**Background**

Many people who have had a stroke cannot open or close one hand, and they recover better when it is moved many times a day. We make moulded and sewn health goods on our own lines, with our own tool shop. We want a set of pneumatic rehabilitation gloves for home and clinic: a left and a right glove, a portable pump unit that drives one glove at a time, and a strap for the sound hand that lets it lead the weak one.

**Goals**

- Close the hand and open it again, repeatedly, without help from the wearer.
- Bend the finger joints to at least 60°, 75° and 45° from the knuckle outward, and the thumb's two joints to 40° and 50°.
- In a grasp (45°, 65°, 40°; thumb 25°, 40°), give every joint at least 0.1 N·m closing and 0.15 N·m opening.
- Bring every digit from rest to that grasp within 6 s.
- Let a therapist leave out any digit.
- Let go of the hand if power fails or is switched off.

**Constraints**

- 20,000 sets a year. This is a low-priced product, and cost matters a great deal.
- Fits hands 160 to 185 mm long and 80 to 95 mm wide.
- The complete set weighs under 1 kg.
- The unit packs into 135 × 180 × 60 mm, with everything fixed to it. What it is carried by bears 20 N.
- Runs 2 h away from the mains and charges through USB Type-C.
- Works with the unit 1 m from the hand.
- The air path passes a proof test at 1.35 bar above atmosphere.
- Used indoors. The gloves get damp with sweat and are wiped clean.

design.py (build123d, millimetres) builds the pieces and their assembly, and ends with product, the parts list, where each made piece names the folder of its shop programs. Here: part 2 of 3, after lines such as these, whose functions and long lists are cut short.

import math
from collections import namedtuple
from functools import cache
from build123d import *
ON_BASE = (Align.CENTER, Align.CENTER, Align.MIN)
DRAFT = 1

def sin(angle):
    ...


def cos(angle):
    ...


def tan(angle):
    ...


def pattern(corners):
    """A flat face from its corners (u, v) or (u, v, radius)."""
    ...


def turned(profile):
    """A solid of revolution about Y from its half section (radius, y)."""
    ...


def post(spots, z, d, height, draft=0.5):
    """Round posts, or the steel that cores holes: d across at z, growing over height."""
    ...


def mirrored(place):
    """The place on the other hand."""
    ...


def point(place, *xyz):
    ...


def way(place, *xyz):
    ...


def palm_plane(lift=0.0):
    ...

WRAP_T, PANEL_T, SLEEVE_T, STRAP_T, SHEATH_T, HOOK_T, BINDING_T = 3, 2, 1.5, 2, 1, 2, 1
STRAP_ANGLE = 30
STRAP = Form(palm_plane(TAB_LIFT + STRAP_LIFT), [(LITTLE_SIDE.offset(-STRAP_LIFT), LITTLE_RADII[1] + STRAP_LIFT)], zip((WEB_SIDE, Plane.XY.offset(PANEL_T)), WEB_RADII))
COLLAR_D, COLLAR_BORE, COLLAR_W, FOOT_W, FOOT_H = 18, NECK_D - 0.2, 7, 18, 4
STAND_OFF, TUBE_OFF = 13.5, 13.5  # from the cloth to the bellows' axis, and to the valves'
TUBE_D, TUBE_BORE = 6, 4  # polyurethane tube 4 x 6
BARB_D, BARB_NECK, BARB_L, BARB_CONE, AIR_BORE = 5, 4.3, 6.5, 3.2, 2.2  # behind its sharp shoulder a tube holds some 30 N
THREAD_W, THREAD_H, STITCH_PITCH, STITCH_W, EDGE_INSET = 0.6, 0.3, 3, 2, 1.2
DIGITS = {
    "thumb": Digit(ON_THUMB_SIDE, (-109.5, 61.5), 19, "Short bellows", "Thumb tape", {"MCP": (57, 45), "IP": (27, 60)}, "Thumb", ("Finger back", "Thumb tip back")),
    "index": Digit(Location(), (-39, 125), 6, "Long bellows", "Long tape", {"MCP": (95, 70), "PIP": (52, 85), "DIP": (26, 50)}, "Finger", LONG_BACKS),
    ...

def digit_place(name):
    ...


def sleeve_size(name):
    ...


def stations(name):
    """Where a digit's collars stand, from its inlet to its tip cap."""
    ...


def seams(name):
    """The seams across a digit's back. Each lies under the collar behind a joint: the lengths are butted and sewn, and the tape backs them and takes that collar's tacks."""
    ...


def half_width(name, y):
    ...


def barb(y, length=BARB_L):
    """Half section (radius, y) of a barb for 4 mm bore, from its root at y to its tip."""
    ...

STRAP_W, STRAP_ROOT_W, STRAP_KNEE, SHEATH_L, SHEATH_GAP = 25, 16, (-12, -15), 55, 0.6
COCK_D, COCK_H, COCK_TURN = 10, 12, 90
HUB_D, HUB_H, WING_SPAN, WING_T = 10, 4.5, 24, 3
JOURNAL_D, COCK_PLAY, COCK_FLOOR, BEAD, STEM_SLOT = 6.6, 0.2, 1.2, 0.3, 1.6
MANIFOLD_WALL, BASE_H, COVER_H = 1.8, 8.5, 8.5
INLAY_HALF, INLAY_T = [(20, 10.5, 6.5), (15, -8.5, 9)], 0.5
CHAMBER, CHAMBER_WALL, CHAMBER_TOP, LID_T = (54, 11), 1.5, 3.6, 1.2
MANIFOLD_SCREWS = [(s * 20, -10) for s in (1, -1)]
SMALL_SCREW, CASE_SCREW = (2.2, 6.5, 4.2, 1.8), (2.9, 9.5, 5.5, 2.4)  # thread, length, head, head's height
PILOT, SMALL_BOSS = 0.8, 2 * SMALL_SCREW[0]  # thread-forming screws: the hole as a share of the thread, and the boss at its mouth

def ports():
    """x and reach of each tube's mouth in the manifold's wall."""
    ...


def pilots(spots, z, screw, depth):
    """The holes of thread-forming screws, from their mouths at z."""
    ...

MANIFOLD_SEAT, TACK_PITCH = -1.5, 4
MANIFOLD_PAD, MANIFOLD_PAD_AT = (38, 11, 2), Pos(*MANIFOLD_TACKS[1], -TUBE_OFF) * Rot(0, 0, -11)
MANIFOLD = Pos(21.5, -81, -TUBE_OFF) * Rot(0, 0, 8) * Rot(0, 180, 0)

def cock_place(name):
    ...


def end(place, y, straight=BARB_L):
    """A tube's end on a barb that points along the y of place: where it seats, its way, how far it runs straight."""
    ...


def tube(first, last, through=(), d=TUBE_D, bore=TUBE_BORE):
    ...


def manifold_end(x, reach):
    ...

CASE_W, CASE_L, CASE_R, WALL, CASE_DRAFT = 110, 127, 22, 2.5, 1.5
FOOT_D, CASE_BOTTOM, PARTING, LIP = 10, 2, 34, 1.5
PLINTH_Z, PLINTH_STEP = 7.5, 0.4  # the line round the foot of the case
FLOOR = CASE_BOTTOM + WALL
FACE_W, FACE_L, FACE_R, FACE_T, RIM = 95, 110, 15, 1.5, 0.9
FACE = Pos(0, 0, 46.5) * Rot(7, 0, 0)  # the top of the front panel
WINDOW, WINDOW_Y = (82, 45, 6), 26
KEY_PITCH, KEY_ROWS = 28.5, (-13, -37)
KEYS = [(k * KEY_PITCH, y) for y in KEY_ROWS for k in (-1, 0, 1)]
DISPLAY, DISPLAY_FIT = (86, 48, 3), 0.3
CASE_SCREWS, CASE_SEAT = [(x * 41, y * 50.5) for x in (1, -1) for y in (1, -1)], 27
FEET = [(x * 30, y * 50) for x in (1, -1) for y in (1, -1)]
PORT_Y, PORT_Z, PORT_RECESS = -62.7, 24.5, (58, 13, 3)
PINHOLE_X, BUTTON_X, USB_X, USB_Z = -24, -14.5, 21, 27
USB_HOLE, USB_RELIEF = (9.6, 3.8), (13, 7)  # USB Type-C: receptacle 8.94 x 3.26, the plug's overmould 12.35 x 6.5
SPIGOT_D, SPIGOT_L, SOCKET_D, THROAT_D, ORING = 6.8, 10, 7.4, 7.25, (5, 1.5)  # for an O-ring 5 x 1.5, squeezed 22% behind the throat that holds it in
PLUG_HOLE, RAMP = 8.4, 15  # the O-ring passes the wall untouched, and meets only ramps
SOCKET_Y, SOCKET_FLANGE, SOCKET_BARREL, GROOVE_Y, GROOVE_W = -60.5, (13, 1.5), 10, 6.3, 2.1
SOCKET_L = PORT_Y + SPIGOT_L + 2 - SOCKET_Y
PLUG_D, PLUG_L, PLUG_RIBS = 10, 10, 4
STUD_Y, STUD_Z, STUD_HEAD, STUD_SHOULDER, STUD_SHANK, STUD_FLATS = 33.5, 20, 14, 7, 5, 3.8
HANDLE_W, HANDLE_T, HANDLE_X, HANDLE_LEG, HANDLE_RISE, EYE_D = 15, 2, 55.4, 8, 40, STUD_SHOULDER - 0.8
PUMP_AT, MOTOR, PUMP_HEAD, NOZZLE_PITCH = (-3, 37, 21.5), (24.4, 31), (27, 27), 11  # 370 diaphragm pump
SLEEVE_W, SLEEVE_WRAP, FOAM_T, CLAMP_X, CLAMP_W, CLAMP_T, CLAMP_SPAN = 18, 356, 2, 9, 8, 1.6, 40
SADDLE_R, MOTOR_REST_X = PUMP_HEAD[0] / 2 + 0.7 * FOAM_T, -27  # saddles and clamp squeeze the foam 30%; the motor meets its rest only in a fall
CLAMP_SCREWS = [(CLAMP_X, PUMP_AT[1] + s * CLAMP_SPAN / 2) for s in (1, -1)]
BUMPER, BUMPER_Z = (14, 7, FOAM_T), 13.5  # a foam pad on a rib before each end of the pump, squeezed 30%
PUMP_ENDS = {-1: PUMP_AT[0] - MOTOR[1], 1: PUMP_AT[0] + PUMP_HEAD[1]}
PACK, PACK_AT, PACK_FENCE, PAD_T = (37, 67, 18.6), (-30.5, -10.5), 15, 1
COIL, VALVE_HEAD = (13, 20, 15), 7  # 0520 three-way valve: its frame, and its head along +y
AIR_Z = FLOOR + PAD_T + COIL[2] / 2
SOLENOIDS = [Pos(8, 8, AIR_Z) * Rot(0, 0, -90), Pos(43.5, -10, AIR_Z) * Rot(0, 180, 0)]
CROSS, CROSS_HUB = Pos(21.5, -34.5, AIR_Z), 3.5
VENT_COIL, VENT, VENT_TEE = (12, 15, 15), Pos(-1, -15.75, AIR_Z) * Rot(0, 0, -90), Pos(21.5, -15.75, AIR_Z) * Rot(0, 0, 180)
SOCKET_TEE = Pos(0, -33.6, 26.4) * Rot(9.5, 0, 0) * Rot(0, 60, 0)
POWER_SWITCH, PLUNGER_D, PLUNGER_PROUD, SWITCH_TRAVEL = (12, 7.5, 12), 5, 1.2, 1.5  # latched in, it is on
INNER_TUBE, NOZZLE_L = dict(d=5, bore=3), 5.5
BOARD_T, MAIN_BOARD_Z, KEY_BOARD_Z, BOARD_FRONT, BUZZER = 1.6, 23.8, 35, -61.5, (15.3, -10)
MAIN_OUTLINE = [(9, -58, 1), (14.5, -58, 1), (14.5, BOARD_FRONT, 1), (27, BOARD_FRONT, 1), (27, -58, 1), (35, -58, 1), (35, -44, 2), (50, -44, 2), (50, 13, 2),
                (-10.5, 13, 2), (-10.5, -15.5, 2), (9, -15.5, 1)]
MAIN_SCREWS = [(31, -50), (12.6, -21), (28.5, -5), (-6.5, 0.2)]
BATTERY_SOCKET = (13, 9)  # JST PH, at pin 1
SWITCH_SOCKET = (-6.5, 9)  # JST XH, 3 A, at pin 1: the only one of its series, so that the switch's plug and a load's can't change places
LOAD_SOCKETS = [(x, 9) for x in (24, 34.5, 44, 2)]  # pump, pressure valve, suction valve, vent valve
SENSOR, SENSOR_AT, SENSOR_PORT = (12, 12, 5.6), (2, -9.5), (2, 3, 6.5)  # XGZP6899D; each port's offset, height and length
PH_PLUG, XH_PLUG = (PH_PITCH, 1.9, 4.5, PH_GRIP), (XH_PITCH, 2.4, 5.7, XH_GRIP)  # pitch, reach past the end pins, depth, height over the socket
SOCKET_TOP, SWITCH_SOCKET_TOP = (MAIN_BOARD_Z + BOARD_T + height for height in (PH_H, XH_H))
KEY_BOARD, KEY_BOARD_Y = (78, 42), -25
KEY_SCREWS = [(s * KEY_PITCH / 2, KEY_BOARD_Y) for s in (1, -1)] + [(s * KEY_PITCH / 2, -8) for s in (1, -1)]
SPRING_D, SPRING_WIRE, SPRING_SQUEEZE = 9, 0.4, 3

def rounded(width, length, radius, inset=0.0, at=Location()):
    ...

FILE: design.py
def case_outline(z, inset):
    return rounded(CASE_W, CASE_L, CASE_R, inset, Pos(0, 0, z))


def tub(inset=0.0, step=0.0):
    outline = case_outline(PARTING, inset + step)
    with BuildPart() as part:
        extrude(outline, CASE_BOTTOM + inset - PARTING, taper=CASE_DRAFT)
        fillet(part.faces().sort_by(Axis.Z)[0].edges(), 5 - inset)
    return part.part


def rib(a, b, top, thickness=1.5, bottom=FLOOR - 1):
    """A rib that stands on the floor from a to b."""
    middle, run = (Vector(a) + Vector(b)) / 2, Vector(b) - Vector(a)
    with BuildPart() as part:
        with BuildSketch(Plane((middle.X, middle.Y, bottom), run)):
            Rectangle(run.length, thickness)
        extrude(amount=top - bottom, taper=0.6)
    return part.part


def fence(place, width, length, top, sides):
    """Short ribs round a thing that lies on the floor; sides are the ways (x, y) in which they hold it."""
    flat = lambda x, y: tuple(point(place, x, y, 0))[:2]
    w, l = width / 2 + 1.1, length / 2 + 1.1
    return [rib(flat(x * w - y * w / 2, y * l - x * l / 2), flat(x * w + y * w / 2, y * l + x * l / 2), top) for x, y in sides]


def port_openings(reach=5):
    """The recess in the front wall, and its holes: hose plug, the pump's breather, power switch, USB."""
    with BuildPart() as openings:
        with BuildSketch(wall := Plane.XZ.offset(-PORT_Y).shift_origin((0, PORT_Y, PORT_Z))):
            RectangleRounded(*PORT_RECESS)
        extrude(amount=reach)
        with BuildSketch(wall):
            Circle(PLUG_HOLE / 2)
            with Locations((PINHOLE_X, USB_Z - PORT_Z)):
                Circle(1)
            with Locations((BUTTON_X, 0)):
                Circle(PLUNGER_D / 2 + 0.25)
            with Locations((USB_X, USB_Z - PORT_Z)):
                RectangleRounded(*USB_HOLE, 0.7)
        extrude(amount=PORT_Y - SOCKET_Y)
    return openings.part


def usb_pocket():
    """Room in the front wall for the main board's tongue, open upward."""
    with BuildPart() as pocket:
        with BuildSketch(Plane.XY.offset(MAIN_BOARD_Z - 0.5)), Locations((USB_X, BOARD_FRONT - 0.2)):
            Rectangle(14, 3, align=(Align.CENTER, Align.MIN))
        extrude(amount=PARTING - MAIN_BOARD_Z + 1, taper=-0.6)
    return pocket.part


def socket_guides():
    """Two angles behind the front wall that the air socket's flange slides down, and the rib that it stands on."""
    side, thickness = SOCKET_FLANGE
    x, y, wall, top = side / 2 + 0.9, SOCKET_Y + thickness + 0.9, -CASE_L / 2, PORT_Z + side / 2 - 1
    angles = [rib(a, b, top, 1.7) for s in (1, -1) for a, b in (((s * x, wall), (s * x, y + 0.85)), ((s * (SOCKET_BARREL / 2 + 0.1), y), (s * (x + 0.85), y)))]
    return [guide & tub(WALL / 2) for guide in (*angles, rib((0, wall), (0, y), PORT_Z - side / 2))]


def switch_cradle():
    """The power switch stands on a rib between a cheek and the air socket's guide. A blade of the upper shell backs it."""
    width, depth, height = POWER_SWITCH
    x, wall, back = BUTTON_X - width / 2 - 1.1, -CASE_L / 2, SOCKET_Y + depth - 1
    ribs = [rib((x, wall), (x, back), PORT_Z + height / 2 - 1, 1.8), rib((BUTTON_X, wall), (BUTTON_X, back), PORT_Z - height / 2, 1.8)]
    return [one & tub(WALL / 2) for one in ribs]


def bumper_place(side):
    """z runs from the rib's face toward the pump."""
    return Plane((PUMP_ENDS[side] + side * 0.7 * FOAM_T, PUMP_AT[1], BUMPER_Z), (0, 1, 0), (-side, 0, 0)).location


def end_stop(side):
    x, y, top, half = bumper_place(side).position.X + side * 0.8, PUMP_AT[1], BUMPER_Z + BUMPER[1] / 2, BUMPER[0] / 2 + 1
    return [rib((x, y - half), (x, y + half), top, 1.8), rib((x, y), (x + side * 5, y), top - 2, 1.8)]


def stud_place(side):
    """z runs outward from the handle's inner face."""
    return Plane((side * HANDLE_X, STUD_Y, STUD_Z), (0, 1, 0), (side, 0, 0)).location


def vent_slots():
    with BuildPart() as slots:
        with BuildSketch(Plane.XY.offset(CASE_BOTTOM)):
            with Locations((0, -35)), GridLocations(0, 4, 1, 5):
                SlotOverall(14, 1.6)
            with Locations(BUZZER), GridLocations(0, 3.2, 1, 3):
                SlotOverall(9, 1.6)
        extrude(amount=WALL, taper=2)
    return slots.part


def stud_hole(side):
    """With two flats, so that the strap turns on the stud and not the stud in the wall."""
    with BuildPart() as hole:
        with BuildSketch():
            Circle(STUD_SHANK / 2 + 0.1)
            Rectangle(2 * STUD_SHANK, STUD_FLATS + 0.2, mode=Mode.INTERSECT)
        extrude(amount=-4)
    return stud_place(side) * hole.part


def saddle(x, radius, drop):
    """A rib under the pump, its top drop below the axis."""
    half = math.sqrt(radius ** 2 - drop ** 2) + 2
    return rib((x, PUMP_AT[1] - half), (x, PUMP_AT[1] + half), PUMP_AT[2] - drop) - Pos(x, *PUMP_AT[1:]) * Rot(0, 90, 0) * Cylinder(radius, 4)


def make_lower_shell():
    skin, plinth, room, rebate = tub(), tub(step=PLINTH_STEP), tub(WALL), case_outline(PARTING, WALL / 2)
    guides = socket_guides() + switch_cradle() + end_stop(1) + end_stop(-1)
    cradles = [saddle(x, SADDLE_R, 6) for x in (CLAMP_X - 5, CLAMP_X + 7)] + [saddle(MOTOR_REST_X, MOTOR[0] / 2 + 0.8, 10)]
    ribs = fence(Pos(*PACK_AT), *PACK[:2], PACK_FENCE, [(1, 0), (-1, 0), (0, 1)]) + [rib((-31, -45.2), (-18, -45.2), PACK_FENCE),
        rib((CLAMP_X, CLAMP_SCREWS[0][1] + 1.5), (CLAMP_X, CASE_L / 2 - WALL + 0.3), PUMP_AT[2] - 1, bottom=FLOOR + 1)]
    ribs += fence(SOLENOIDS[0], *COIL[:2], 10, [(1, 0), (-1, 0)]) + fence(SOLENOIDS[1], *COIL[:2], 10, [(1, 0)]) + fence(VENT, *VENT_COIL[:2], 10, [(1, 0), (-1, 0)])
    posts = [post(CASE_SCREWS, CASE_SEAT + 1, 8.6, FLOOR - CASE_SEAT - 2, 0.7), post(CLAMP_SCREWS, PUMP_AT[2], SMALL_BOSS, FLOOR - PUMP_AT[2] - 1),
             post(MAIN_SCREWS, MAIN_BOARD_Z, SMALL_BOSS, FLOOR - MAIN_BOARD_Z - 1)]
    holes = [post(CASE_SCREWS, CASE_SEAT - 2, 6, -CASE_SEAT, 0.7), post(CASE_SCREWS, CASE_SEAT, CASE_SCREW[0] + 0.4, -3, 0), post(CASE_SCREWS, CASE_SEAT, 6.2, 2, 3),
             pilots(CLAMP_SCREWS, PUMP_AT[2], SMALL_SCREW, -8), pilots(MAIN_SCREWS, MAIN_BOARD_Z, SMALL_SCREW, -8),
             vent_slots(), port_openings(), usb_pocket(), stud_hole(1), stud_hole(-1)]
    pads = [stud_place(s) * post([(0, 0)], -0.2, STUD_HEAD - 3, -1.6, 3) for s in (1, -1)]
    with BuildPart() as shell:
        add(skin)
        split(bisect_by=Plane.XY.offset(PLINTH_Z))
        add(plinth)
        add(room, mode=Mode.SUBTRACT)
        extrude(rebate, -LIP - 0.2, taper=3, mode=Mode.SUBTRACT)
        add(cradles + ribs + guides + posts + pads)
        add(holes, mode=Mode.SUBTRACT)
    return shell.part


def crown(inset=0.0):
    """The upper shell's skin: a narrow band, then the bevel up to the sloping face. With inset, the room under it."""
    if inset:
        rings = [case_outline(PARTING - LIP - 1, inset + 0.1), case_outline(PARTING + 0.3, inset + 0.25),
                 rounded(FACE_W, FACE_L, FACE_R, inset / 3, FACE * Pos(0, 0, -FACE_T - inset * 0.9))]
    else:
        rings = [case_outline(PARTING, 0), case_outline(PARTING + 1.5, 0.1), rounded(FACE_W, FACE_L, FACE_R, -RIM - 1, FACE * Pos(0, 0, -0.5)),
                 rounded(FACE_W, FACE_L, FACE_R, -RIM, FACE)]
    with BuildPart() as part:
        loft(rings, ruled=True)
    return part.part


def sunk(size, y, depth, grow=0.0):
    """A pocket in the sloping face, with walls that draw upward."""
    floor = FACE * Pos(0, y, -depth)
    rings = [rounded(*size, -grow, floor), rounded(*size, -grow - 0.15, Pos(0, 0, depth + 1) * floor)]
    with BuildPart() as part:
        loft(rings, ruled=True)
    return part.part


def under_face(x, y, depth):
    """The height of what lies depth below the face at x, y."""
    plane = Plane(FACE).offset(-depth)
    return plane.origin.Z - (y - plane.origin.Y) * plane.z_dir.Y / plane.z_dir.Z


def deck_openings():
    """For the six key springs and the display's lead."""
    return [post(KEYS, PARTING, SPRING_D + 1.5, 20, DRAFT), sunk((60, 26, 4), WINDOW_Y - 7, 9)]


def switch_blade():
    """It comes down between the power switch's tags, takes the push on it, and holds it down."""
    _, depth, height = POWER_SWITCH
    back, top, tip = SOCKET_Y + depth + 0.1, PORT_Z + height / 2 + 0.2, PORT_Z - 3
    side = pattern([(back + 0.8, tip), (back + 3, tip), (back + 6, PARTING + 10), (back - 4, PARTING + 10), (back - 3.8, top), (back, top), (back + 0.1, tip + 1.5)])
    with BuildPart() as blade:
        with BuildSketch(Plane.YZ.offset(BUTTON_X)):
            add(side)
        extrude(amount=1, both=True)
        with BuildSketch(Plane.XZ), Locations((BUTTON_X, tip)):
            Polygon((-0.6, 0), (0.6, 0), (0.9, PARTING + 10 - tip), (-0.9, PARTING + 10 - tip), align=None)
        extrude(amount=CASE_L, mode=Mode.INTERSECT)
    return blade.part


def make_upper_shell():
    skin, room, inside = crown(), crown(WALL), crown(WALL / 2)
    display, depth = (*DISPLAY[:2], 2), FACE_T + DISPLAY[2]
    tongue = extrude(case_outline(PARTING + 0.2, WALL / 2 + 0.2), -LIP - 0.2, taper=3)
    keeper = extrude(rounded(1.4, 4, 0.3, at=Pos(0, SOCKET_Y + 5, PORT_Z + SOCKET_BARREL / 2 + 0.2)), 10, taper=-0.6)  # holds the air socket down
    hung = [sunk(display, WINDOW_Y, depth + 1.6, 1.9), post(CASE_SCREWS, CASE_SEAT, 5.9, 30), post(KEY_SCREWS, KEY_BOARD_Z, SMALL_BOSS, 15), keeper, switch_blade()]
    hung = [h & (inside + Pos(0, 0, PARTING) * Box(CASE_W, CASE_L, 30, align=(Align.CENTER, Align.CENTER, Align.MAX))) for h in hung]
    holes = [sunk((FACE_W, FACE_L, FACE_R), 0, FACE_T, 0.25), sunk(display, WINDOW_Y, depth, DISPLAY_FIT + 0.3), *deck_openings()]
    holes += [pilots([(x, y)], CASE_SEAT, CASE_SCREW, 8.6 if y < 0 else 16) for x, y in CASE_SCREWS]
    holes += [pilots([(x, y)], KEY_BOARD_Z, SMALL_SCREW, under_face(x, y, FACE_T + 1.2) - KEY_BOARD_Z) for x, y in KEY_SCREWS]
    with BuildPart() as shell:
        add([skin, tongue])
        add(room, mode=Mode.SUBTRACT)
        add(hung)
        add(holes, mode=Mode.SUBTRACT)
    return shell.part


def make_front_panel():
    """Six touch keys lie under it; their symbols are printed on its back."""
    with BuildPart() as panel:
        with BuildSketch():
            RectangleRounded(FACE_W, FACE_L, FACE_R)
            with Locations((0, WINDOW_Y)):
                RectangleRounded(*WINDOW, mode=Mode.SUBTRACT)
        extrude(amount=FACE_T)
    return panel.part


def make_display():
    with BuildPart() as display:
        with BuildSketch():
            RectangleRounded(*DISPLAY[:2], 2)
        extrude(amount=DISPLAY[2])
        with BuildSketch(Plane.XY.offset(DISPLAY[2])):
            RectangleRounded(*WINDOW)
            offset(amount=-0.2)
        extrude(amount=FACE_T)
        with Locations((0, -14, 0)):  # its driver and socket
            Box(16, 6, 3, align=(Align.CENTER, Align.CENTER, Align.MAX))
    return display.part


def make_air_socket():
    """y runs into the case from the flange's face."""
    (side, thickness), r, throat, deep = SOCKET_FLANGE, SOCKET_D / 2, THROAT_D / 2, SOCKET_L - 1.5
    guide = PORT_Y + GROOVE_Y + GROOVE_W / 2 + 0.3 - SOCKET_Y  # from here on the bore centres the plug's nose
    barrel, stem = turned([(0, 0), (SOCKET_BARREL / 2, 0), (SOCKET_BARREL / 2 - 0.1, SOCKET_L), (0, SOCKET_L)]), nozzle(Pos(0, SOCKET_L, 0))
    mouth, nose = PLUG_HOLE / 2 - 0.05, SPIGOT_D / 2 + 0.15
    lead = (mouth - throat) / tan(RAMP)
    bore = turned([(0, 0), (mouth, 0), (throat, lead), (throat, lead + 0.3), (r, lead + 0.3 + (r - throat) / tan(RAMP)), (r - 0.02, guide), (nose, guide + 0.6),
                   (nose - 0.02, deep), (1.05, deep), (0.95, SOCKET_L + NOZZLE_L), (0, SOCKET_L + NOZZLE_L)])
    with BuildPart() as air_socket:
        with BuildSketch(Plane.XZ):
            RectangleRounded(side, side, 0.8)
        extrude(amount=-thickness)
        add([barrel, stem])
        add(bore, mode=Mode.SUBTRACT)
    return air_socket.part


def make_hose_plug():
    """Origin where it meets the case; the spigot points to +y."""
    r, step, groove = PLUG_D / 2, PLUG_L / (PLUG_RIBS - 0.35), (ORING[0] + 0.05) / 2
    ribs = [p for k in range(PLUG_RIBS) for p in ((r - 1.2, -k * step), (r, -k * step, 0.5), (r, -(k + 0.65) * step, 0.5), (r - 1.2, -(k + 0.65) * step))]
    nose = [(SPIGOT_D / 2 - 0.5, SPIGOT_L), (SPIGOT_D / 2, SPIGOT_L - 0.8), (SPIGOT_D / 2, GROOVE_Y + GROOVE_W / 2), (groove, GROOVE_Y + GROOVE_W / 2),
            (groove, GROOVE_Y - GROOVE_W / 2), (SPIGOT_D / 2, GROOVE_Y - GROOVE_W / 2), (SPIGOT_D / 2, 0)]
    return turned([(AIR_BORE / 2 + 0.25, SPIGOT_L), *nose, *ribs[1:-1], *barb(-PLUG_L, -BARB_L), (AIR_BORE / 2, -PLUG_L - BARB_L)])


def make_o_ring():
    with BuildPart() as ring:
        Torus(sum(ORING) / 2, ORING[1] / 2)
    return ring.part


def make_carrying_strap():
    """Origin between its studs; it arches toward +y."""
    leg = HANDLE_LEG + HANDLE_W / 2
    with BuildPart() as strap:
        with BuildSketch(), Locations((0, HANDLE_LEG)):
            for r, mode in ((HANDLE_X + HANDLE_T, Mode.ADD), (HANDLE_X, Mode.SUBTRACT)):
                Circle(r, arc_size=180, align=(Align.CENTER, Align.MIN), mode=mode)
                Rectangle(2 * r, leg, align=(Align.CENTER, Align.MAX), mode=mode)
        extrude(amount=HANDLE_W / 2, both=True)
        with BuildSketch(Plane.YZ):
            SlotCenterPoint((CASE_W / 2, 0), (0, 0), HANDLE_W)
            Circle(EYE_D / 2, mode=Mode.SUBTRACT)
        extrude(amount=CASE_W, both=True, mode=Mode.INTERSECT)
    return strap.part


def make_strap_stud():
    """z runs outward from the handle's inner face; the split shank snaps behind the wall."""
    r, behind = STUD_SHANK / 2, HANDLE_X - CASE_W / 2 + WALL + (PARTING - STUD_Z + 3) * tan(CASE_DRAFT) + 0.15
    body = Rot(90, 0, 0) * turned([(0, HANDLE_T + 2.6), (STUD_HEAD / 2 - 2, HANDLE_T + 2.3), (STUD_HEAD / 2, HANDLE_T + 1.3, 0.8), (STUD_HEAD / 2, HANDLE_T),
                                   (STUD_SHOULDER / 2, HANDLE_T), (STUD_SHOULDER / 2, -0.2), (r, -0.2),
                                   (r, -behind), (r + 0.5, -behind), (r + 0.5, -behind - 0.4), (r - 0.5, -behind - 2), (0, -behind - 2)])
    with BuildPart() as stud:
        add(body)
        with BuildSketch(Plane.XZ):
            with Locations((0, HANDLE_T - 0.3)):
                RectangleRounded(1.8, 12, 0.6, align=(Align.CENTER, Align.MAX))
        extrude(amount=STUD_SHOULDER, both=True, taper=-0.6, mode=Mode.SUBTRACT)
        with Locations((0, 0, -0.2)), GridLocations(0, STUD_FLATS + STUD_SHANK, 1, 2):
            Box(2 * STUD_SHANK, STUD_SHANK, behind + 3, align=(Align.CENTER, Align.CENTER, Align.MAX), mode=Mode.SUBTRACT)
    return stud.part


def nozzle(place):
    """A barb for 3 mm bore, along the y of place."""
    return place * turned([(0.9, -0.5), (1.75, -0.5), (1.71, 3), (1.85, 3.2), (1.6, NOZZLE_L), (0.9, NOZZLE_L)])


PUMP_PORTS = [Pos(PUMP_HEAD[1], s * NOZZLE_PITCH / 2, 0) * Rot(0, 0, -90) for s in (-1, 1)]  # pressure, suction
VALVE_PORTS = {"common": Pos(0, COIL[1] / 2 + VALVE_HEAD, 0), "closed": Pos(COIL[0] / 2 - 1, COIL[1] / 2 + VALVE_HEAD / 2, 0) * Rot(0, 0, -90),
               "open": Pos(0, -COIL[1] / 2, 0) * Rot(0, 0, 180)}
CROSS_PORTS = [Rot(0, 0, 90 * k) * Pos(0, CROSS_HUB, 0) for k in range(4)]
TEE_PORTS = dict(ahead=CROSS_PORTS[0], behind=CROSS_PORTS[2], stem=CROSS_PORTS[3])
VENT_PORT = Pos(0, VENT_COIL[1] / 2, 0)
SENSOR_PLACE = Pos(*SENSOR_AT, MAIN_BOARD_Z + BOARD_T)
SENSOR_PORTS = [Pos(s * SENSOR_PORT[0], -SENSOR[1] / 2, SENSOR_PORT[1]) * Rot(0, 0, 180) for s in (-1, 1)]  # the glove's air, the room's


def make_pump():
    """Origin where the motor meets the head, axis along x."""
    (motor_d, motor_l), (head_d, head_l) = MOTOR, PUMP_HEAD
    body = Rot(0, 0, -90) * turned([(0, -motor_l - 2), (3.2, -motor_l - 2), (3.2, -motor_l), (motor_d / 2, -motor_l, 1), (motor_d / 2, 0), (head_d / 2, 0, 0.8),
                                    (head_d / 2, head_l - 5.4), (head_d / 2 - 0.5, head_l - 5.2),
                                    (head_d / 2, head_l - 5), (head_d / 2, head_l, 1), (0, head_l)])
    nozzles = [nozzle(port) for port in PUMP_PORTS]
    with BuildPart() as pump:
        add([body, *nozzles])
        with Locations((-motor_l - 1, 8, 0), (-motor_l - 1, -8, 0)):  # solder tags
            Box(3, 0.5, 2)
    return pump.part


def make_pump_sleeve():
    with BuildPart() as foam:
        with BuildSketch(Plane.YZ), Locations((PUMP_HEAD[0] / 2, 0)):
            Rectangle(FOAM_T, SLEEVE_W, align=Align.MIN)
        revolve(axis=-Axis.Z, revolution_arc=SLEEVE_WRAP)
    return foam.part


def make_pump_clamp():
    with BuildPart() as clamp:
        with BuildSketch(Plane.YZ):
            Circle(SADDLE_R + CLAMP_T)
            Rectangle(CLAMP_SPAN + 6, 2 * CLAMP_T)
            Circle(SADDLE_R, mode=Mode.SUBTRACT)
            split(bisect_by=Plane.XZ, keep=Keep.BOTTOM)
        extrude(amount=CLAMP_W / 2, both=True)
        with GridLocations(0, CLAMP_SPAN, 1, 2):
            Cylinder(SMALL_SCREW[0] / 2 + 0.2, 4 * CLAMP_T, mode=Mode.SUBTRACT)
    return clamp.part


def make_solenoid_valve():
    width, length, height = COIL
    nozzles = [nozzle(port) for port in VALVE_PORTS.values()]
    with BuildPart() as valve:
        Box(width, length, height)
        Box(width, length - 2.4, height - 2.4, mode=Mode.SUBTRACT)
        Cylinder(width / 2 - 0.5, length - 1, rotation=(90, 0, 0))
        with Locations((0, (length + VALVE_HEAD) / 2, 0)):
            Box(width - 2, VALVE_HEAD, height - 3)
        add(nozzles)
    return valve.part


def make_vent_valve():
    width, length, height = VENT_COIL
    stem = nozzle(VENT_PORT)
    with BuildPart() as valve:
        Box(width, length, height)
        Box(width, length - 2.4, height - 2.4, mode=Mode.SUBTRACT)
        Cylinder(width / 2 - 0.5, length - 1, rotation=(90, 0, 0))
        add(stem)
    return valve.part


def fitting(arms):
    nozzles, bores = [nozzle(port) for port in arms], [port * turned([(0, 0), (0.9, 0), (0.9, -CROSS_HUB - 0.9), (0, -CROSS_HUB - 0.9)]) for port in arms]
    with BuildPart() as part:
        Box(2 * CROSS_HUB, 2 * CROSS_HUB, 5)
        add(nozzles)
        add(bores, mode=Mode.SUBTRACT)
    return part.part


def make_cross_fitting():
    return fitting(CROSS_PORTS)


def make_tee_fitting():
    return fitting(TEE_PORTS.values())


def make_pressure_sensor():
    length = SENSOR_PORT[2]
    stems = [port * turned([(0.5, -0.5), (1.2, -0.5), (1.2, 3.5), (1.5, 3.5), (1.2, length), (0.5, length)]) for port in SENSOR_PORTS]
    with BuildPart() as sensor:
        Box(*SENSOR, align=ON_BASE)
        add(stems)
        with GridLocations(SENSOR[0] + 2.6, 2.54, 2, 4):
            Box(3, 0.9, 0.4, align=ON_BASE)
    return sensor.part


def make_power_switch():
    """Origin in the middle of its face; the tags stand on its back, toward +y."""
    width, depth, height = POWER_SWITCH
    with BuildPart() as switch:
        Box(width, depth, height, align=(Align.CENTER, Align.MIN, Align.CENTER))
        Cylinder(PLUNGER_D / 2 + 0.1, 2 * (depth - 2), rotation=(90, 0, 0), mode=Mode.SUBTRACT)
        with Locations((0, depth + 1.5, 0)), GridLocations(7, 0, 2, 1):
            Box(0.5, 3, 2)
    return switch.part


def make_power_button():
    face, r, foot = PORT_Y - SOCKET_Y - PLUNGER_PROUD, PLUNGER_D / 2, POWER_SWITCH[1] - 2
    return turned([(0, face), (r, face, 0.6), (r, foot), (0, foot)])


RELIEF = CROSS * Pos(0, -16, 0)


def make_relief_valve():
    body, stem = turned([(0, 0), (4, 0, 0.5), (4, -7), (3, -7), (3, -9), (0, -9)]), nozzle(Location())
    with BuildPart() as valve:
        add([body, stem])
    return valve.part


def make_battery_pack():
    """Two 18650 cells side by side in a sleeve, with their protection board."""
    width, length, height = PACK
    with BuildPart() as pack:
        with BuildSketch(Plane.XZ):
            SlotOverall(width, height, align=(Align.CENTER, Align.MIN))
        extrude(amount=length / 2, both=True)
        fillet(pack.faces().filter_by(Axis.Y).edges(), 1)
    return pack.part


def pad(width, length, thickness=PAD_T):
    with BuildPart() as part:
        with BuildSketch():
            RectangleRounded(width, length, 2)
        extrude(amount=thickness)
    return part.part


BATTERY_PAD, VALVE_PAD = (26, 56), (12, 15)


def make_battery_pad():
    return pad(*BATTERY_PAD)


def make_valve_pad():
    return pad(*VALVE_PAD)


def make_pump_pad():
    return pad(*BUMPER)


def inner_end(place):
    return end(place, 0.2, NOZZLE_L - 1)

# Both three-way valves switched on: the pump draws from the case and fills the glove. Both off: it empties the glove into the case.
# The vent valve is shut only while it has current; without, it opens the glove to the room from pressure and from vacuum alike.
# The controller ends each stroke at the set pressure, whichever fingers are open; the relief valve backs it, below the pump's own limit.
INNER_TUBES = {
    "Pressure tube": (Pos(*PUMP_AT) * PUMP_PORTS[0], SOLENOIDS[0] * VALVE_PORTS["common"], [(41.5, 18, 20)]),
    "Suction tube": (Pos(*PUMP_AT) * PUMP_PORTS[1], SOLENOIDS[1] * VALVE_PORTS["common"], [(43, 35.5, 16.5)]),
    "Pressure link tube": (SOLENOIDS[0] * VALVE_PORTS["closed"], VENT_TEE * TEE_PORTS["behind"], []),
    "Suction link tube": (SOLENOIDS[1] * VALVE_PORTS["open"], CROSS * CROSS_PORTS[3], [(40, -32, AIR_Z)]),
    "Vent tube": (VENT_TEE * TEE_PORTS["stem"], VENT * VENT_PORT, []),
    "Cross tube": (VENT_TEE * TEE_PORTS["ahead"], CROSS * CROSS_PORTS[0], []),
    "Relief tube": (CROSS * CROSS_PORTS[2], RELIEF, []),
    "Riser tube": (CROSS * CROSS_PORTS[1], SOCKET_TEE * TEE_PORTS["stem"], []),
    "Socket tube": (SOCKET_TEE * TEE_PORTS["behind"], Pos(0, SOCKET_Y + SOCKET_L, PORT_Z), []),
    "Sensor tube": (SOCKET_TEE * TEE_PORTS["ahead"], SENSOR_PLACE * SENSOR_PORTS[0], []),
}
SENSOR_TUBE = dict(d=5, bore=2.5)


def make_inner_tube(name):
    first, last, through = INNER_TUBES[name]
    return tube(inner_end(first), inner_end(last), through, **(SENSOR_TUBE if name == "Sensor tube" else INNER_TUBE))


def board(outline, holes, thickness=BOARD_T):
    with BuildPart() as part:
        with BuildSketch():
            add(outline)
            with Locations(*holes):
                Circle(SMALL_SCREW[0] / 2 + 0.25, mode=Mode.SUBTRACT)
        extrude(amount=thickness)
    return part.part


def make_main_board():
    return board(pattern(MAIN_OUTLINE), MAIN_SCREWS)


def make_key_board():
    """It hangs with its parts down; the springs stand on its back."""
    return board(rounded(*KEY_BOARD, 3, at=Pos(0, KEY_BOARD_Y)), KEY_SCREWS)


def make_lead_plug(ways, series=PH_PLUG):
    # The grip of a JST housing, which stands out of its socket, from pin 1
    pitch, reach, depth, grip = series
    span = (ways - 1) * pitch
    with BuildPart() as plug:
        with Locations((span / 2, -0.5, 0)):
            Box(span + 2 * reach, depth, grip, align=ON_BASE)
        with Locations(*[(k * pitch, 0, grip) for k in range(ways)]):
            Box(1.4, 1.8, 1, mode=Mode.SUBTRACT)
    return plug.part


def spring_length(y):
    return round(under_face(0, y - SPRING_D / 2, FACE_T) - KEY_BOARD_Z, 2)


def key_spring(y):
    with BuildPart() as spring:
        Cylinder(SPRING_D / 2, spring_length(y), align=ON_BASE)
        Cylinder(SPRING_D / 2 - SPRING_WIRE, spring_length(y), align=ON_BASE, mode=Mode.SUBTRACT)
    return spring.part


def make_long_key_spring():
    return key_spring(KEY_ROWS[0])


def make_short_key_spring():
    return key_spring(KEY_ROWS[1])


def make_tapping_screw(size):
    d, length, head, height = size
    body = Rot(90, 0, 0) * turned([(0, -length), (0.1 * d, -length), (d / 2, 0.8 * d - length), (d / 2, 0), (head / 2, 0), (head / 2, 0.58 * height), (head / 3, height),
                                   (0, height)])
    with BuildPart() as screw:
        add(body)
        with Locations((0, 0, height)):
            for turn in (0, 90):
                Box(0.55 * head, 0.12 * head, height, rotation=(0, 0, turn), mode=Mode.SUBTRACT)
    return screw.part


def make_foot():
    with BuildPart() as foot:
        Cone(0.42 * FOOT_D, FOOT_D / 2, CASE_BOTTOM, align=(Align.CENTER, Align.CENTER, Align.MAX))
    return foot.part


# ---------------------------------------------------------------- mirror strap for the sound hand: origin in the middle of its parting
MIRROR, MIRROR_WALL, MIRROR_BASE_H, MIRROR_COVER_H = (70, 38, 9), 1.6, 9, 6
LUG, BAND_W, BAND_T = (11, 3, 4.5), 20, 1.2  # reach, bar and depth of each end loop
MIRROR_KEY, KEY_FLANGE, KEY_PROUD, LAMP_HOLE = (56, 21, 5), 0.8, 1.2, 1.5
MIRROR_BOARD, MIRROR_BOARD_Z, MIRROR_BOARD_T, WELL_FLOOR = (65, 34, 7), -1.5, 1, 1
MIRROR_SCREWS, MIRROR_USB_X, SWITCH_AT, SWITCH_H = [(s * 28.5, s * 12.5) for s in (1, -1)], -12, (0, -6), 1.5
CELL, CELL_PADS = (31.5, 20, 5), [(-23, 12.5), (-19.4, 12.5)]  # pouch cell 502030
USB_RECESS, USB_LEAN = 0.55, 0.3
MIRROR_PARTS_Z = MIRROR_BOARD_Z + MIRROR_BOARD_T


def mirror_body(height, inset=0.0):
    outline = rounded(*MIRROR, inset)
    with BuildPart() as body:
        extrude(outline, height - math.copysign(inset, height), taper=1.5)
        fillet(body.faces().sort_by(Axis.Z)[-1 if height > 0 else 0].edges(), 3 - inset)
    return body.part


def mirror_usb():
    """The receptacle's opening, and a recess round it that lets the plug go home. Their sides lean away from the parting, since the mould shuts on them."""
    middle, back = MIRROR_PARTS_Z + 1.6, USB_RECESS - MIRROR[1] / 2
    with BuildPart() as notch:
        for (width, height), reach in ((USB_HOLE, 2.2), (USB_RELIEF, 0)):
            for z, lean in ((middle - height / 2, 0), (0, USB_LEAN), (middle + height / 2, 0)):
                with BuildSketch(Plane.XY.offset(z)), Locations((MIRROR_USB_X, back + reach)):
                    Rectangle(width + 2 * lean, 2 + reach + lean, align=(Align.CENTER, Align.MAX))
            loft(ruled=True)
    return notch.part


def make_mirror_base():
    skin, room, (reach, bar, depth), floor = mirror_body(-MIRROR_BASE_H), mirror_body(-MIRROR_BASE_H, MIRROR_WALL), LUG, MIRROR_WALL - MIRROR_BASE_H
    wells = post(MIRROR_SCREWS, MIRROR_BOARD_Z, 8.4, floor - MIRROR_BOARD_Z - 0.5, DRAFT) & mirror_body(-MIRROR_BASE_H, MIRROR_WALL / 2)
    beside = CELL[1] / 2 + 1.3  # two ribs beside the cell carry the board when the key is squeezed
    ribs = [rib((-5, y), (5, y), MIRROR_BOARD_Z, 1.2, floor - 0.5) for y in (beside, -beside)]
    holes = [post(MIRROR_SCREWS, MIRROR_BOARD_Z - WELL_FLOOR, 4.6, -MIRROR_BASE_H, DRAFT), post(MIRROR_SCREWS, 0, SMALL_SCREW[0] + 0.3, -4, 0), mirror_usb()]
    with BuildPart() as base:
        with BuildSketch():
            RectangleRounded(MIRROR[0] + 2 * reach, BAND_W + 1 + 2 * bar, 3)
            RectangleRounded(MIRROR[0] + 2 * (reach - bar), BAND_W + 1, 0.8, mode=Mode.SUBTRACT)
        extrude(amount=-depth, taper=0.6)
        add(skin)
        add(room, mode=Mode.SUBTRACT)
        add([wells, *ribs])
        add(holes, mode=Mode.SUBTRACT)
    return base.part


def make_mirror_cover():
    skin, room = mirror_body(MIRROR_COVER_H), mirror_body(MIRROR_COVER_H, MIRROR_WALL)
    bosses = post(MIRROR_SCREWS, MIRROR_PARTS_Z, SMALL_BOSS, MIRROR_COVER_H - MIRROR_PARTS_Z - 1)
    holes = [pilots(MIRROR_SCREWS, MIRROR_PARTS_Z, SMALL_SCREW, 5.2), mirror_usb()]
    with BuildPart() as cover:
        add(skin)
        add(room, mode=Mode.SUBTRACT)
        add(bosses)
        with BuildSketch():
            RectangleRounded(*MIRROR_KEY)
            offset(amount=0.25)
        extrude(amount=MIRROR_COVER_H, mode=Mode.SUBTRACT)
        add(holes, mode=Mode.SUBTRACT)
    return cover.part


def make_mirror_key():
    """A silicone pad: its flange lies under the cover, its end legs stand on the board, its plunger over the switch, its hole over the lamp."""
    flange = MIRROR_COVER_H - MIRROR_WALL - KEY_FLANGE
    stems = [post([SWITCH_AT], MIRROR_PARTS_Z + SWITCH_H + 0.3, 3, 4.5, DRAFT),
             post([(x * 26, y * 5) for x in (1, -1) for y in (1, -1)], MIRROR_PARTS_Z, 1.6, 4.5, DRAFT)]
    with BuildPart() as key:
        with BuildSketch(Plane.XY.offset(flange)):
            RectangleRounded(*MIRROR_KEY)
        extrude(amount=MIRROR_COVER_H + KEY_PROUD - flange)
        fillet(key.faces().sort_by(Axis.Z)[-1].edges(), 0.7)
        with BuildSketch(Plane.XY.offset(flange)):
            RectangleRounded(*MIRROR_KEY)
            offset(amount=1.2)
        extrude(amount=KEY_FLANGE)
        add(stems)
        Cylinder(LAMP_HOLE / 2, 4 * MIRROR_COVER_H, mode=Mode.SUBTRACT)
    return key.part


def make_mirror_board():
    return board(rounded(*MIRROR_BOARD), MIRROR_SCREWS, MIRROR_BOARD_T)


def make_mirror_cell():
    with BuildPart() as cell:
        Box(*CELL, align=ON_BASE)
        fillet(cell.edges(), 0.8)
    return cell.part


def make_mirror_band():
    """Elastic webbing, sewn in a loop round the bar at each end, and slack under the base."""
    (reach, bar, depth), t = LUG, BAND_T
    x, low = MIRROR[0] / 2 + reach, -MIRROR_BASE_H
    half = [(x + t, low - t, 2 + t), (x + t, t, t + 0.2), (x - bar - t, t, t + 0.2), (x - bar - t, -depth - t, t + 0.2), (x, -depth - t), (x, low, 2)]
    eyes = [pattern([(s * u, v) for u, v in ((x, 0), (x - bar, 0), (x - bar, -depth), (x, -depth))]) for s in (1, -1)]
    section = Plane.XZ * (pattern([*half, *[(-u, *rest) for u, *rest in half[::-1]]]) - eyes)
    with BuildPart() as band:
        extrude(section, BAND_W / 2, both=True)
    return band.part


# ---------------------------------------------------------------- the set on the table
GLOVE_X, GLOVE_Z = 167.5, TUBE_OFF + (COCK_H + COCK_PLAY) / 2 + HUB_H
LEFT = Pos(-GLOVE_X, 0, GLOVE_Z)
UNIT = Pos(3.6, 32.5, 0)
SENDER = Pos(170, -210, MIRROR_BASE_H + BAND_T)
PLUG = UNIT * Pos(0, PORT_Y, PORT_Z)
# Each glove has its own hose of 1.1 m and its own plug
PLUGS = {"Left": PLUG, "Right": Pos(237, -340, PLUG_D / 2) * Rot(0, 0, -90)}


def coil(x, y, radius, start, turn):
    """Points along a hose that lies coiled on the table, each turn on the one before."""
    count = math.ceil(abs(turn) / 90)
    return [(x + radius * cos(start + turn * k / count), y + radius * sin(start + turn * k / count), TUBE_D / 2 + (TUBE_D + 0.5) * abs(turn) / 360 * k / count + 0.5)
            for k in range(count + 1)]


HOSE_WAYS = {"Left": [(-129, -128, 6), (-105, -179, 3.5), (-70, -222, 3.5), *coil(-73, -302, 57.5, 40, -620), (-80, -222, 10.5), (-46, -179, 4.5), (-13, -124, 4), (2, -72, 14)],
             "Right": [(129, -128, 6), (105, -179, 3.5), (70, -218, 3.5), *coil(72, -290, 50, 140, 850), (150, -340, 10)]}


def hose_ends(hand):
    at, out, run = manifold_end(*ports()[-1])
    first = (point(LEFT, at), out, run + 4)
    if hand == "Right":
        first = (*[Vector(-v.X, v.Y, v.Z) for v in first[:2]], first[2])
    return first, end(PLUGS[hand], -PLUG_L - 0.2)


def make_hose(hand):
    return tube(*hose_ends(hand), HOSE_WAYS[hand])


# ---------------------------------------------------------------- where each copy lies
HANDS = ("Left", "Right")
PLACES = {}


def put(piece, place):
    """Lists a copy, and gives its name."""
    PLACES.setdefault(piece, []).append(place)
    return f"{piece}-{len(PLACES[piece])}"


def step(what, place=Location(), *towards, travel=30):
    """A step of the order: what comes from this way of place."""
    return {"put": [what] if isinstance(what, str) else list(what), "from": list(way(place, *(towards or (0, 0, 1)))), "travel": travel}


def laid(copy, how="wound"):
    # Tape, strap and sheath are folded round and sewn, and seams are stitched
    return {"put": [copy], "in_place": how}


BODIES, JOINS, JOINTS, STOPS, SLINGS, BENDS, DRIVES, TOOLS, ORDER, FLOWS = {"frame": []}, [], [], [], [], [], [], [], [], []
RELIEF_BAR, PROOF_BAR = 1.15, 1.35
# N m that each joint of a digit has at least: in a grasp at the working pressure of 1 bar, and straight at the relief pressure
GRASP_TORQUE, PEAK_TORQUE = {"thumb": 0.24, "index": 0.18, "middle": 0.18, "ring": 0.18, "little": 0.11}, 0.38
STROKE_SECONDS = 3.5  # from the vented glove to a grasp with no load
GRASP, THUMB_GRASP = {"MCP": 45, "PIP": 65, "DIP": 40}, {"MCP": 25, "IP": 40}


def grasp_angles(name):
    return THUMB_GRASP if name == "thumb" else GRASP


def lay_digit(hand, name, on_hand, panel, wrap):
    """One digit: its cloth, tape, collars, bellows and joints. Gives the inlet nipple, the digit's place, and the steps for cloth and for actuator."""
    digit, label, spots, cuts = DIGITS[name], f"{hand.lower()} {name}", stations(name), seams(name)
    place = on_hand(digit_place(name))
    links = ["frame", *[f"{label} {joint}" for joint in digit.joints]]
    link_at = lambda y: sum(y > -back for back, _ in digit.joints.values())
    collars = [put(piece, place * Pos(0, y, 0)) for piece, y in zip(["Inlet collar", *["Collar"] * (len(spots) - 2), "Tip cap"], spots)]
    lids = [put("Collar lid" if y else "Tip lid", place * Pos(0, y, 0)) for y in spots]
    nipple, folds = (put(piece, place * Pos(0, spots[0], -STAND_OFF)) for piece in ("Inlet nipple", digit.bellows))
    plug = put("Tip plug", place * Pos(0, 0, -STAND_OFF) * Rot(0, 0, 180))
    backs = [put(piece, place * Pos(0, y, 0)) for piece, y in zip(digit.backs, [*cuts[:-1], 0])]
    tape, cover, stitches = (put(piece, place) for piece in (digit.tape, f"{digit.kind} sleeve", f"{digit.kind} sleeve seam"))
    edges = [put(f"{digit.kind} edge seam", place * Pos(s * (half_width(name, cuts[0]) - EDGE_INSET), cuts[0]) * Rot(0, 0, -s * sleeve_size(name).taper)) for s in (1, -1)]
    for copy, link in [*zip(collars, map(link_at, spots)), *zip(lids, map(link_at, spots)), *zip(backs, range(1, 4)), (nipple, 0), (folds, 0), (plug, -1),
                       *[(copy, 1) for copy in (tape, cover, stitches, *edges)]]:
        BODIES.setdefault(links[link], []).append(copy)
    JOINS.extend([*[[seat, lid, "snap"] for seat, lid in zip(collars, lids)], *[[folds, copy, how] for copy in (nipple, plug) for how in ("press", "glue")]])
    # All its joints share one drive: the bellows, which lengthens from collar to collar, with the taped cloth under it, which holds back.
    # No joint can be driven alone: all get the same pressure, and the hand shares out the bend.
    for k, (joint, (back, angle)) in enumerate(digit.joints.items()):
        JOINTS.append({"name": links[k + 1], "type": "hinge", "on": links[k], "moves": links[k + 1], "at": list(point(place, 0, -back, PANEL_T)),
                       "axis": list(way(place, 1, 0, 0)), "range": [0, angle], "flexes": backs[k]})
        DRIVES.append({"joint": links[k + 1], "by": [folds, backs[k]], **({"with": links[k]} if k else {}),
                       "rated": GRASP_TORQUE[name], "peak": PEAK_TORQUE, "speed": round(grasp_angles(name)[joint] / STROKE_SECONDS)})
        SLINGS.append([backs[k], links[k], links[k + 1]])
        rear, front = (*cuts, 0)[k:k + 2]
        JOINS.extend([backs[k], seat, "sew"] for seat, y in zip(collars, spots) if rear <= y <= front)
    root = wrap if name == "little" else panel
    JOINS.extend([a, b, "sew"] for a, b in zip([root, *backs], backs))
    JOINS.extend([wrap if k < 2 else panel, seat, "sew"] for k, seat in enumerate(collars) if link_at(spots[k]) == 0)
    JOINS.extend([*[[tape, copy, "sew"] for copy in (wrap, backs[0], backs[-1])], *[[backs[0], edge, "sew"] for edge in edges]])
    JOINS.extend([[cover, stitches, "sew"], *[[copy, back, "sew"] for copy in (cover, stitches) for back in backs[-2:]]])
    SLINGS.extend([*[[copy, links[0], links[-1]] for copy in (folds, tape)], *[[copy, *links[-2:]] for copy in (cover, stitches)]])
    for seat, lid, y in zip(collars, lids, spots):  # the collars between its ends carry bellows and tape round the bend
        BENDS.extend([copy, guide] for link, copy in enumerate((folds, tape)) if link < link_at(y) < len(digit.joints) for guide in (seat, lid))
    cloth = [*[step(copy, place, 0, 1, 0, travel=60) for copy in (tape, *backs)], step(cover, place, travel=25), *[laid(seam, "threaded") for seam in (stitches, *edges)]]
    # The feet are tacked on a horn that enters the sleeve; the bellows gets nipple and plug and is tried for leaks on the bench, and can be changed by lifting the lids.
    sealed = [{"put": [nipple]}, *[step(copy, place, 0, 1, 0, travel=14) for copy in (folds, plug)]]
    actuator = [step(collars, place, 0, 0, -1), {"group": f"{label} actuator", "steps": sealed}, step(f"@{label} actuator", place, 0, 0, -1),
                step(lids, place, 0, 0, -1, travel=18)]
    if name == "index":
        TOOLS.append({"on": collars[-1], "at": list(point(place, 0, 0, 0)), "payload_kg": 0.06})  # a soft training ball
    return nipple, place, cloth, actuator


def lay_glove(hand):
    on_hand = lambda place: LEFT * place if hand == "Left" else mirrored(LEFT * place)
    home, manifold, side = on_hand(Location()), on_hand(MANIFOLD), hand.lower()
    wrap, panel, strap, binding = (put(f"{hand} {piece}", home) for piece in ("wrist wrap", "back panel", "palm strap", "binding"))
    back_seam, web_seam, strap_seam = (put(f"{hand} {piece} seam", home) for piece in ("back", "web", "strap"))
    binding_seams = [put(f"{hand} {piece} seam", home) for piece in ("tab", "flap")]
    on_strap = on_hand(STRAP.seat * Pos(*STRAP_KNEE, STRAP_T / 2) * Rot(0, 0, STRAP_ANGLE - 90) * Pos(0, 1, 0) * Rot(0, 180, 0))
    sheath, sheath_seam = put("Strap sheath", on_strap), put("Sheath seam", on_strap * Pos(0, 0, STRAP_T / 2 + SHEATH_T))
    tab_hooks = [put("Hook patch", on_hand(palm_plane(HOOK_T).location * Pos(15, y, 0))) for y in (-36, -53)]
    strap_hook = put("Hook patch", on_hand(STRAP.seat * Pos(-24, -31, STRAP_T) * Rot(0, 0, 50)))
    base, cover, distributor = (put(piece, manifold) for piece in ("Manifold base", "Manifold cover", "Distributor"))
    lid, inlay = put("Distributor lid", manifold * Pos(0, 0, CHAMBER_TOP)), put("Manifold inlay", manifold * Pos(0, 0, COVER_H - INLAY_T))
    mount = put("Manifold pad", on_hand(MANIFOLD * MANIFOLD_PAD_AT))
    screws = [put("Small screw", manifold * Pos(*spot, MANIFOLD_SEAT - 1.5) * Rot(180, 0, 0)) for spot in MANIFOLD_SCREWS]
    hose, hose_plug = put(f"{hand} hose", Location()), put("Hose plug", PLUGS[hand])
    ring = put("O-ring", PLUGS[hand] * Pos(0, GROOVE_Y, 0) * Rot(90, 0, 0))
    # Hook patches are sewn to tab and strap only: they catch in the wrap's pile and are peeled open by hand. Both closures are drawn shut, and are no joints
    # Lid and distributor are fixed with solvent cement; the inlay is self-adhesive. The base is tacked through pad and wrap before its cover goes on.
    JOINS.extend([[wrap, panel, "sew"], [wrap, binding, "sew"], [panel, strap, "sew"], [strap, sheath, "sew"], [strap, strap_hook, "sew"],
                  *[[wrap, copy, "sew"] for copy in (*tab_hooks, *binding_seams)],
                  [wrap, back_seam, "sew"], [panel, web_seam, "sew"], [strap, strap_seam, "sew"], [sheath, sheath_seam, "sew"],
                  [distributor, lid, "glue"], [distributor, base, "glue"], [cover, inlay, "glue"], [base, mount, "sew"], [wrap, mount, "sew"],
                  [distributor, hose, "press"], [hose_plug, hose, "press"]])
    cloth = [{"put": [wrap]}, *[step(hook, on_hand(palm_plane().location), 0, y, 0, travel=45) for hook, y in zip(tab_hooks, (1, -1))], laid(binding),
             step(panel, home, 0, 1, 0), *[laid(seam, "threaded") for seam in (back_seam, web_seam, *binding_seams)]]
    actuators, feeds, cocks, finger_tubes = [], [], [], []
    for name in reversed(DIGITS):
        inlet, place, digit_cloth, actuator = lay_digit(hand, name, on_hand, panel, wrap)
        cock, joint = on_hand(cock_place(name)), f"{side} {name} valve"
        body, plug = (put(piece, cock) for piece in ("Valve body" if hand == "Left" else "Right valve body", "Valve plug"))
        seal = put("Valve seal", cock if hand == "Left" else cock * Rot(0, 0, 180))  # so that shutting turns its notch to the digit
        feed, line = put(f"{hand} {name} feed tube", home), put(f"{hand} {name} tube", home)
        BODIES[joint] = [plug, seal]
        JOINTS.append({"name": joint, "type": "hinge", "on": "frame", "moves": joint, "at": list(cock.position),
                       "axis": list(way(cock, 0, 0, 1 if hand == "Left" else -1)), "range": [0, COCK_TURN], "holds_by": [body, seal]})
        STOPS.extend({"joint": joint, "at": at, "between": [plug, body]} for at in (0, COCK_TURN))
        JOINS.extend([[body, plug, "snap"], [distributor, feed, "press"], [body, feed, "press"], [body, line, "press"], [inlet, line, "press"]])
        FLOWS.append({"of": "air", "bar": PROOF_BAR, "in": list(point(PLUGS[hand], 0, SPIGOT_L - 1, 0)), "out": list(point(place, 0, -COLLAR_W, -STAND_OFF)),
                      "open": {joint: 0}, "shut": {joint: COCK_TURN}, "bore": 1.8})
        cloth += digit_cloth
        actuators += actuator
        feeds.append(step(feed, manifold, 0, -1 if name == "thumb" else 1, 0, travel=10))
        cocks += [{"group": joint, "steps": [{"put": [plug]}, step(seal, cock, 0, 0, -1, travel=12), step(body, cock, 0, 0, -1, travel=16)]},
                  step("@" + joint, cock, 0, 1, 0, travel=10)]
        finger_tubes.append(step(line, cock, 0, 1, 0, travel=10))
    air = [{"put": [base]}, {"group": f"{side} distributor",
                             "steps": [{"put": [distributor]}, step(lid, manifold, travel=5), *feeds, step(hose, manifold, 0, -1, 0, travel=10)]},
           step(f"@{side} distributor", manifold), *cocks, *finger_tubes]
    steps = [*cloth, laid(strap), laid(sheath), laid(sheath_seam, "threaded"), laid(strap_seam, "threaded"),
             step(strap_hook, on_hand(STRAP.seat), 0, -1, 0, travel=45), *actuators, step(mount, home, 0, 0, -1),
             {"group": f"{side} air set", "steps": air}, {"put": [f"@{side} air set"], "path": [[0, -8, 0], [0, 0, -30]]},
             {"put": [cover], "path": [list(point(manifold, *move) - manifold.position) for move in ((0, 0, 3), (0, -4, 0), (0, 0, 30))]},
             step(screws, manifold, 0, 0, -1), step(inlay, manifold, travel=5),
             step(hose_plug, PLUGS[hand], 0, 1, 0, travel=10), step(ring, PLUGS[hand], 0, 1, 0, travel=8)]
    return ring, {"group": f"{side} glove", "steps": steps}


def lay_unit():
    at = lambda piece, place=Location(): put(piece, UNIT * place)
    lower, upper, main, keys = at("Lower shell"), at("Upper shell"), at("Main board", Pos(0, 0, MAIN_BOARD_Z)), at("Key board", Pos(0, 0, KEY_BOARD_Z) * Rot(0, 180, 0))
    panel, display = at("Front panel", FACE * Pos(0, 0, -FACE_T)), at("Display", FACE * Pos(0, WINDOW_Y, -FACE_T - DISPLAY[2]))
    air_socket, handle = at("Air socket", Pos(0, SOCKET_Y, PORT_Z)), at("Carrying strap", Pos(0, STUD_Y, STUD_Z) * Rot(HANDLE_RISE, 0, 0))
    studs = [at("Strap stud", stud_place(s)) for s in (1, -1)]
    feet = [at("Foot", Pos(*spot, CASE_BOTTOM)) for spot in FEET]
    pump, foam = at("Pump", Pos(*PUMP_AT)), at("Pump sleeve", Pos(CLAMP_X + 1 - SLEEVE_W / 2, *PUMP_AT[1:]) * Rot(0, 90, 0))
    clamp = at("Pump clamp", Pos(CLAMP_X, *PUMP_AT[1:]))
    pack, pack_pad = at("Battery pack", Pos(*PACK_AT, FLOOR + PAD_T)), at("Battery pad", Pos(*PACK_AT, FLOOR))
    solenoids = [at("Solenoid valve", place) for place in SOLENOIDS]
    pads = [at("Valve pad", Pos(0, 0, FLOOR + PAD_T / 2 - AIR_Z) * place * Pos(0, 0, -PAD_T / 2)) for place in (*SOLENOIDS, VENT)]
    bumpers = [at("Pump pad", bumper_place(side)) for side in PUMP_ENDS]
    cross, relief, vent, sensor = at("Cross fitting", CROSS), at("Relief valve", RELIEF), at("Vent valve", VENT), at("Pressure sensor", SENSOR_PLACE)
    vent_tee, socket_tee = (at("Tee fitting", place) for place in (VENT_TEE, SOCKET_TEE))
    switch, button = (at(piece, Pos(BUTTON_X, SOCKET_Y, PORT_Z)) for piece in ("Power switch", "Power button"))
    tubes = [at(name) for name in INNER_TUBES]
    springs = [at("Long key spring" if y == KEY_ROWS[0] else "Short key spring", Pos(x, y, KEY_BOARD_Z)) for x, y in KEYS]
    screws = lambda piece, spots, z, turn=0: [at(piece, Pos(*spot, z) * Rot(turn, 0, 0)) for spot in spots]
    clamp_screws, main_screws = screws("Small screw", CLAMP_SCREWS, PUMP_AT[2] + CLAMP_T), screws("Small screw", MAIN_SCREWS, MAIN_BOARD_Z + BOARD_T)
    key_screws, case_screws = screws("Small screw", KEY_SCREWS, KEY_BOARD_Z - BOARD_T, 180), screws("Case screw", CASE_SCREWS, CASE_SEAT - 2, 180)
    plugs = [at("Battery plug", Pos(*BATTERY_SOCKET, SOCKET_TOP)), *[at("Load plug", Pos(*socket, SOCKET_TOP)) for socket in LOAD_SOCKETS],
             at("Switch plug", Pos(*SWITCH_SOCKET, SWITCH_SOCKET_TOP))]
    ends = [(pump, solenoids[0]), (pump, solenoids[1]), (solenoids[0], vent_tee), (solenoids[1], cross), (vent_tee, vent), (vent_tee, cross), (cross, relief),
            (cross, socket_tee), (socket_tee, air_socket), (socket_tee, sensor)]
    JOINS.extend([part, tube_copy, "press"] for tube_copy, pair in zip(tubes, ends) for part in pair)
    # Panel, display, foam and feet are held by adhesive tape, and peel off for repair.
    JOINS.extend([[upper, panel, "glue"], [upper, display, "glue"], [pump, foam, "glue"], [lower, pack_pad, "glue"], [pack, pack_pad, "glue"]])
    JOINS.extend([*[[lower, stud, "snap"] for stud in studs], *[[lower, foot, "glue"] for foot in feet], *[[keys, spring, "solder"] for spring in springs]])
    JOINS.extend([other, pad_copy, "glue"] for valve, pad_copy in zip([*solenoids, vent], pads) for other in (valve, lower))
    JOINS.extend([*[[lower, bumper, "glue"] for bumper in bumpers], [main, sensor, "solder"]])
    BODIES["power button"] = [button]
    JOINTS.append({"name": "power button", "type": "slide", "on": "frame", "moves": "power button", "at": list(point(UNIT, BUTTON_X, SOCKET_Y, PORT_Z)), "axis": [0, -1, 0],
                   "range": [0, SWITCH_TRAVEL], "holds_by": [switch, button]})
    BODIES["carrying strap"] = [handle]
    JOINTS.append({"name": "carrying strap", "type": "hinge", "on": "frame", "moves": "carrying strap", "at": list(point(UNIT, 0, STUD_Y, STUD_Z)), "axis": [1, 0, 0],
                   "range": [-10 - HANDLE_RISE, 118 - HANDLE_RISE], "holds_by": [studs[0], handle]})
    FLOWS.append({"of": "air", "bar": PROOF_BAR, "in": list(point(UNIT * CROSS, 0, 0, 0)), "out": list(point(PLUG, 0, -PLUG_L, 0)), "bore": 1.5})
    down = lambda what, travel=40: step(what, UNIT, 0, 0, -1, travel=travel)
    air = [{"put": [pump]}, step(foam, UNIT, 1, 0, 0), step(tubes[:2], UNIT, 1, 0, 0, travel=8), step(solenoids[0], UNIT, -1, 0, 0, travel=8),
           step(solenoids[1], UNIT, 0, -1, 0, travel=8),
           step(tubes[2:4], UNIT, 0, -1, 0, travel=8), step(vent_tee, UNIT, 0, -1, 0, travel=8), step(tubes[4], UNIT, -1, 0, 0, travel=8),
           step(vent, UNIT, -1, 0, 0, travel=8), *[step(copy, UNIT, 0, -1, 0, travel=8) for copy in (tubes[5], cross, tubes[6], relief)],
           step(tubes[7], UNIT, -1, 0, 0, travel=8), step(socket_tee, SOCKET_TEE, -1, 0, 0, travel=8), step(tubes[8], SOCKET_TEE, 0, -1, 0, travel=8),
           step(air_socket, UNIT, 0, -1, 0, travel=8), step(tubes[9], SOCKET_TEE, 0, 1, 0, travel=8)]
    top = [{"put": [upper]}, {"group": "keys", "steps": [{"put": [keys]}, step(springs, travel=10)]}, down("@keys"), down(key_screws),
           step(display, UNIT * FACE, travel=15), step(panel, UNIT * FACE, travel=10)]
    return air_socket, [{"put": [lower]}, step([pack_pad, *pads, *bumpers], travel=40), {"put": [switch, button], "path": [[0, 4, 0], [0, 0, 20]]},
                        {"group": "air circuit", "steps": air}, step("@air circuit", travel=40), step(clamp, travel=30), step(clamp_screws, travel=30),
                        {"group": "controller", "steps": [{"put": [main]}, step(sensor, travel=10)]}, {"put": ["@controller"], "path": [[0, 2, 0], [0, 0, 20]]},
                        step(main_screws), step(pack, travel=40), step(plugs[1:], travel=10), step(plugs[0], travel=10),
                        {"group": "top", "steps": top}, step("@top"), down(case_screws), down(feet, 10),
                        step(handle, UNIT, 0, 1, 0, travel=50), *[step(stud, stud_place(s), travel=15) for stud, s in zip(studs, (1, -1))]]


def lay_mirror_strap():
    base, cover, key, band = (put("Mirror " + piece, SENDER) for piece in ("base", "cover", "key", "band"))
    circuit, cell = put("Mirror board", SENDER * Pos(0, 0, MIRROR_BOARD_Z)), put("Mirror cell", SENDER * Pos(0, 0, MIRROR_WALL - MIRROR_BASE_H))
    screws = [put("Small screw", SENDER * Pos(*spot, MIRROR_BOARD_Z - WELL_FLOOR) * Rot(180, 0, 0)) for spot in MIRROR_SCREWS]
    JOINS.extend([[base, cell, "glue"], [base, band, "tie"]])
    return {"group": "mirror strap", "steps": [{"put": [base]}, step(cell), step(circuit), step(key), step(cover), step(screws, SENDER, 0, 0, -1),
                                               laid(band, "threaded")]}


def lay_set():
    air_socket, unit = lay_unit()
    (ring, left), (_, right) = map(lay_glove, HANDS)
    JOINS.append([air_socket, ring, "press"])
    ORDER.extend([*unit, left, step("@left glove", PLUG, 0, -1, 0, travel=15), right, step("@right glove"), lay_mirror_strap(), step("@mirror strap")])


lay_set()


def copies(piece, shape):
    return [place * shape for place in PLACES[piece]]


def made(piece, material, finish, **more):
    return {piece: {"folder": piece.lower().replace(" ", "_"), "material": material, "finish": finish, **more}}


def bought(piece, name, material=None, finish=None, **more):
    return {piece: {"bought": name, **({"material": material, "finish": finish} if material else {}), **more}}


def grasp(hand, share, digits=DIGITS):
    """The hand closed round a ball."""
    closed = {"MCP": 25, "PIP": 60, "DIP": 35, "IP": 40}
    return {f"{hand} {name} {joint}": share * closed[joint] for name in digits for joint in DIGITS[name].joints}

def valves(hand, turn):
    """With these two shut, only the other three digits work: a tripod grip."""
    return {f"{hand} {name} valve": turn for name in ("ring", "little")}


ORANGE, BLACK_CLOTH, WHITE, BLACK, RUBBER = "#f08a45 fabric", "#232427 fabric", "white plastic", "#1b1c1e plastic", "black rubber"
RED_WIRE, BLACK_WIRE, WHITE_WIRE = "#c0281e plastic", "black plastic", "white plastic"


def wire(place, d, finish, out, *spots, into=(0, 0, -1)):
    """A lead that leaves its first point along out, and enters its last along into."""
    ways = [out, *[(Vector(b) - Vector(a)).normalized() + (Vector(c) - Vector(b)).normalized() for a, b, c in zip(spots, spots[1:], spots[2:])], into]
    return {"d": d, "finish": finish, "through": [["frame", list(point(place, spot)), list(way(place, along))] for spot, along in zip(spots, ways)]}
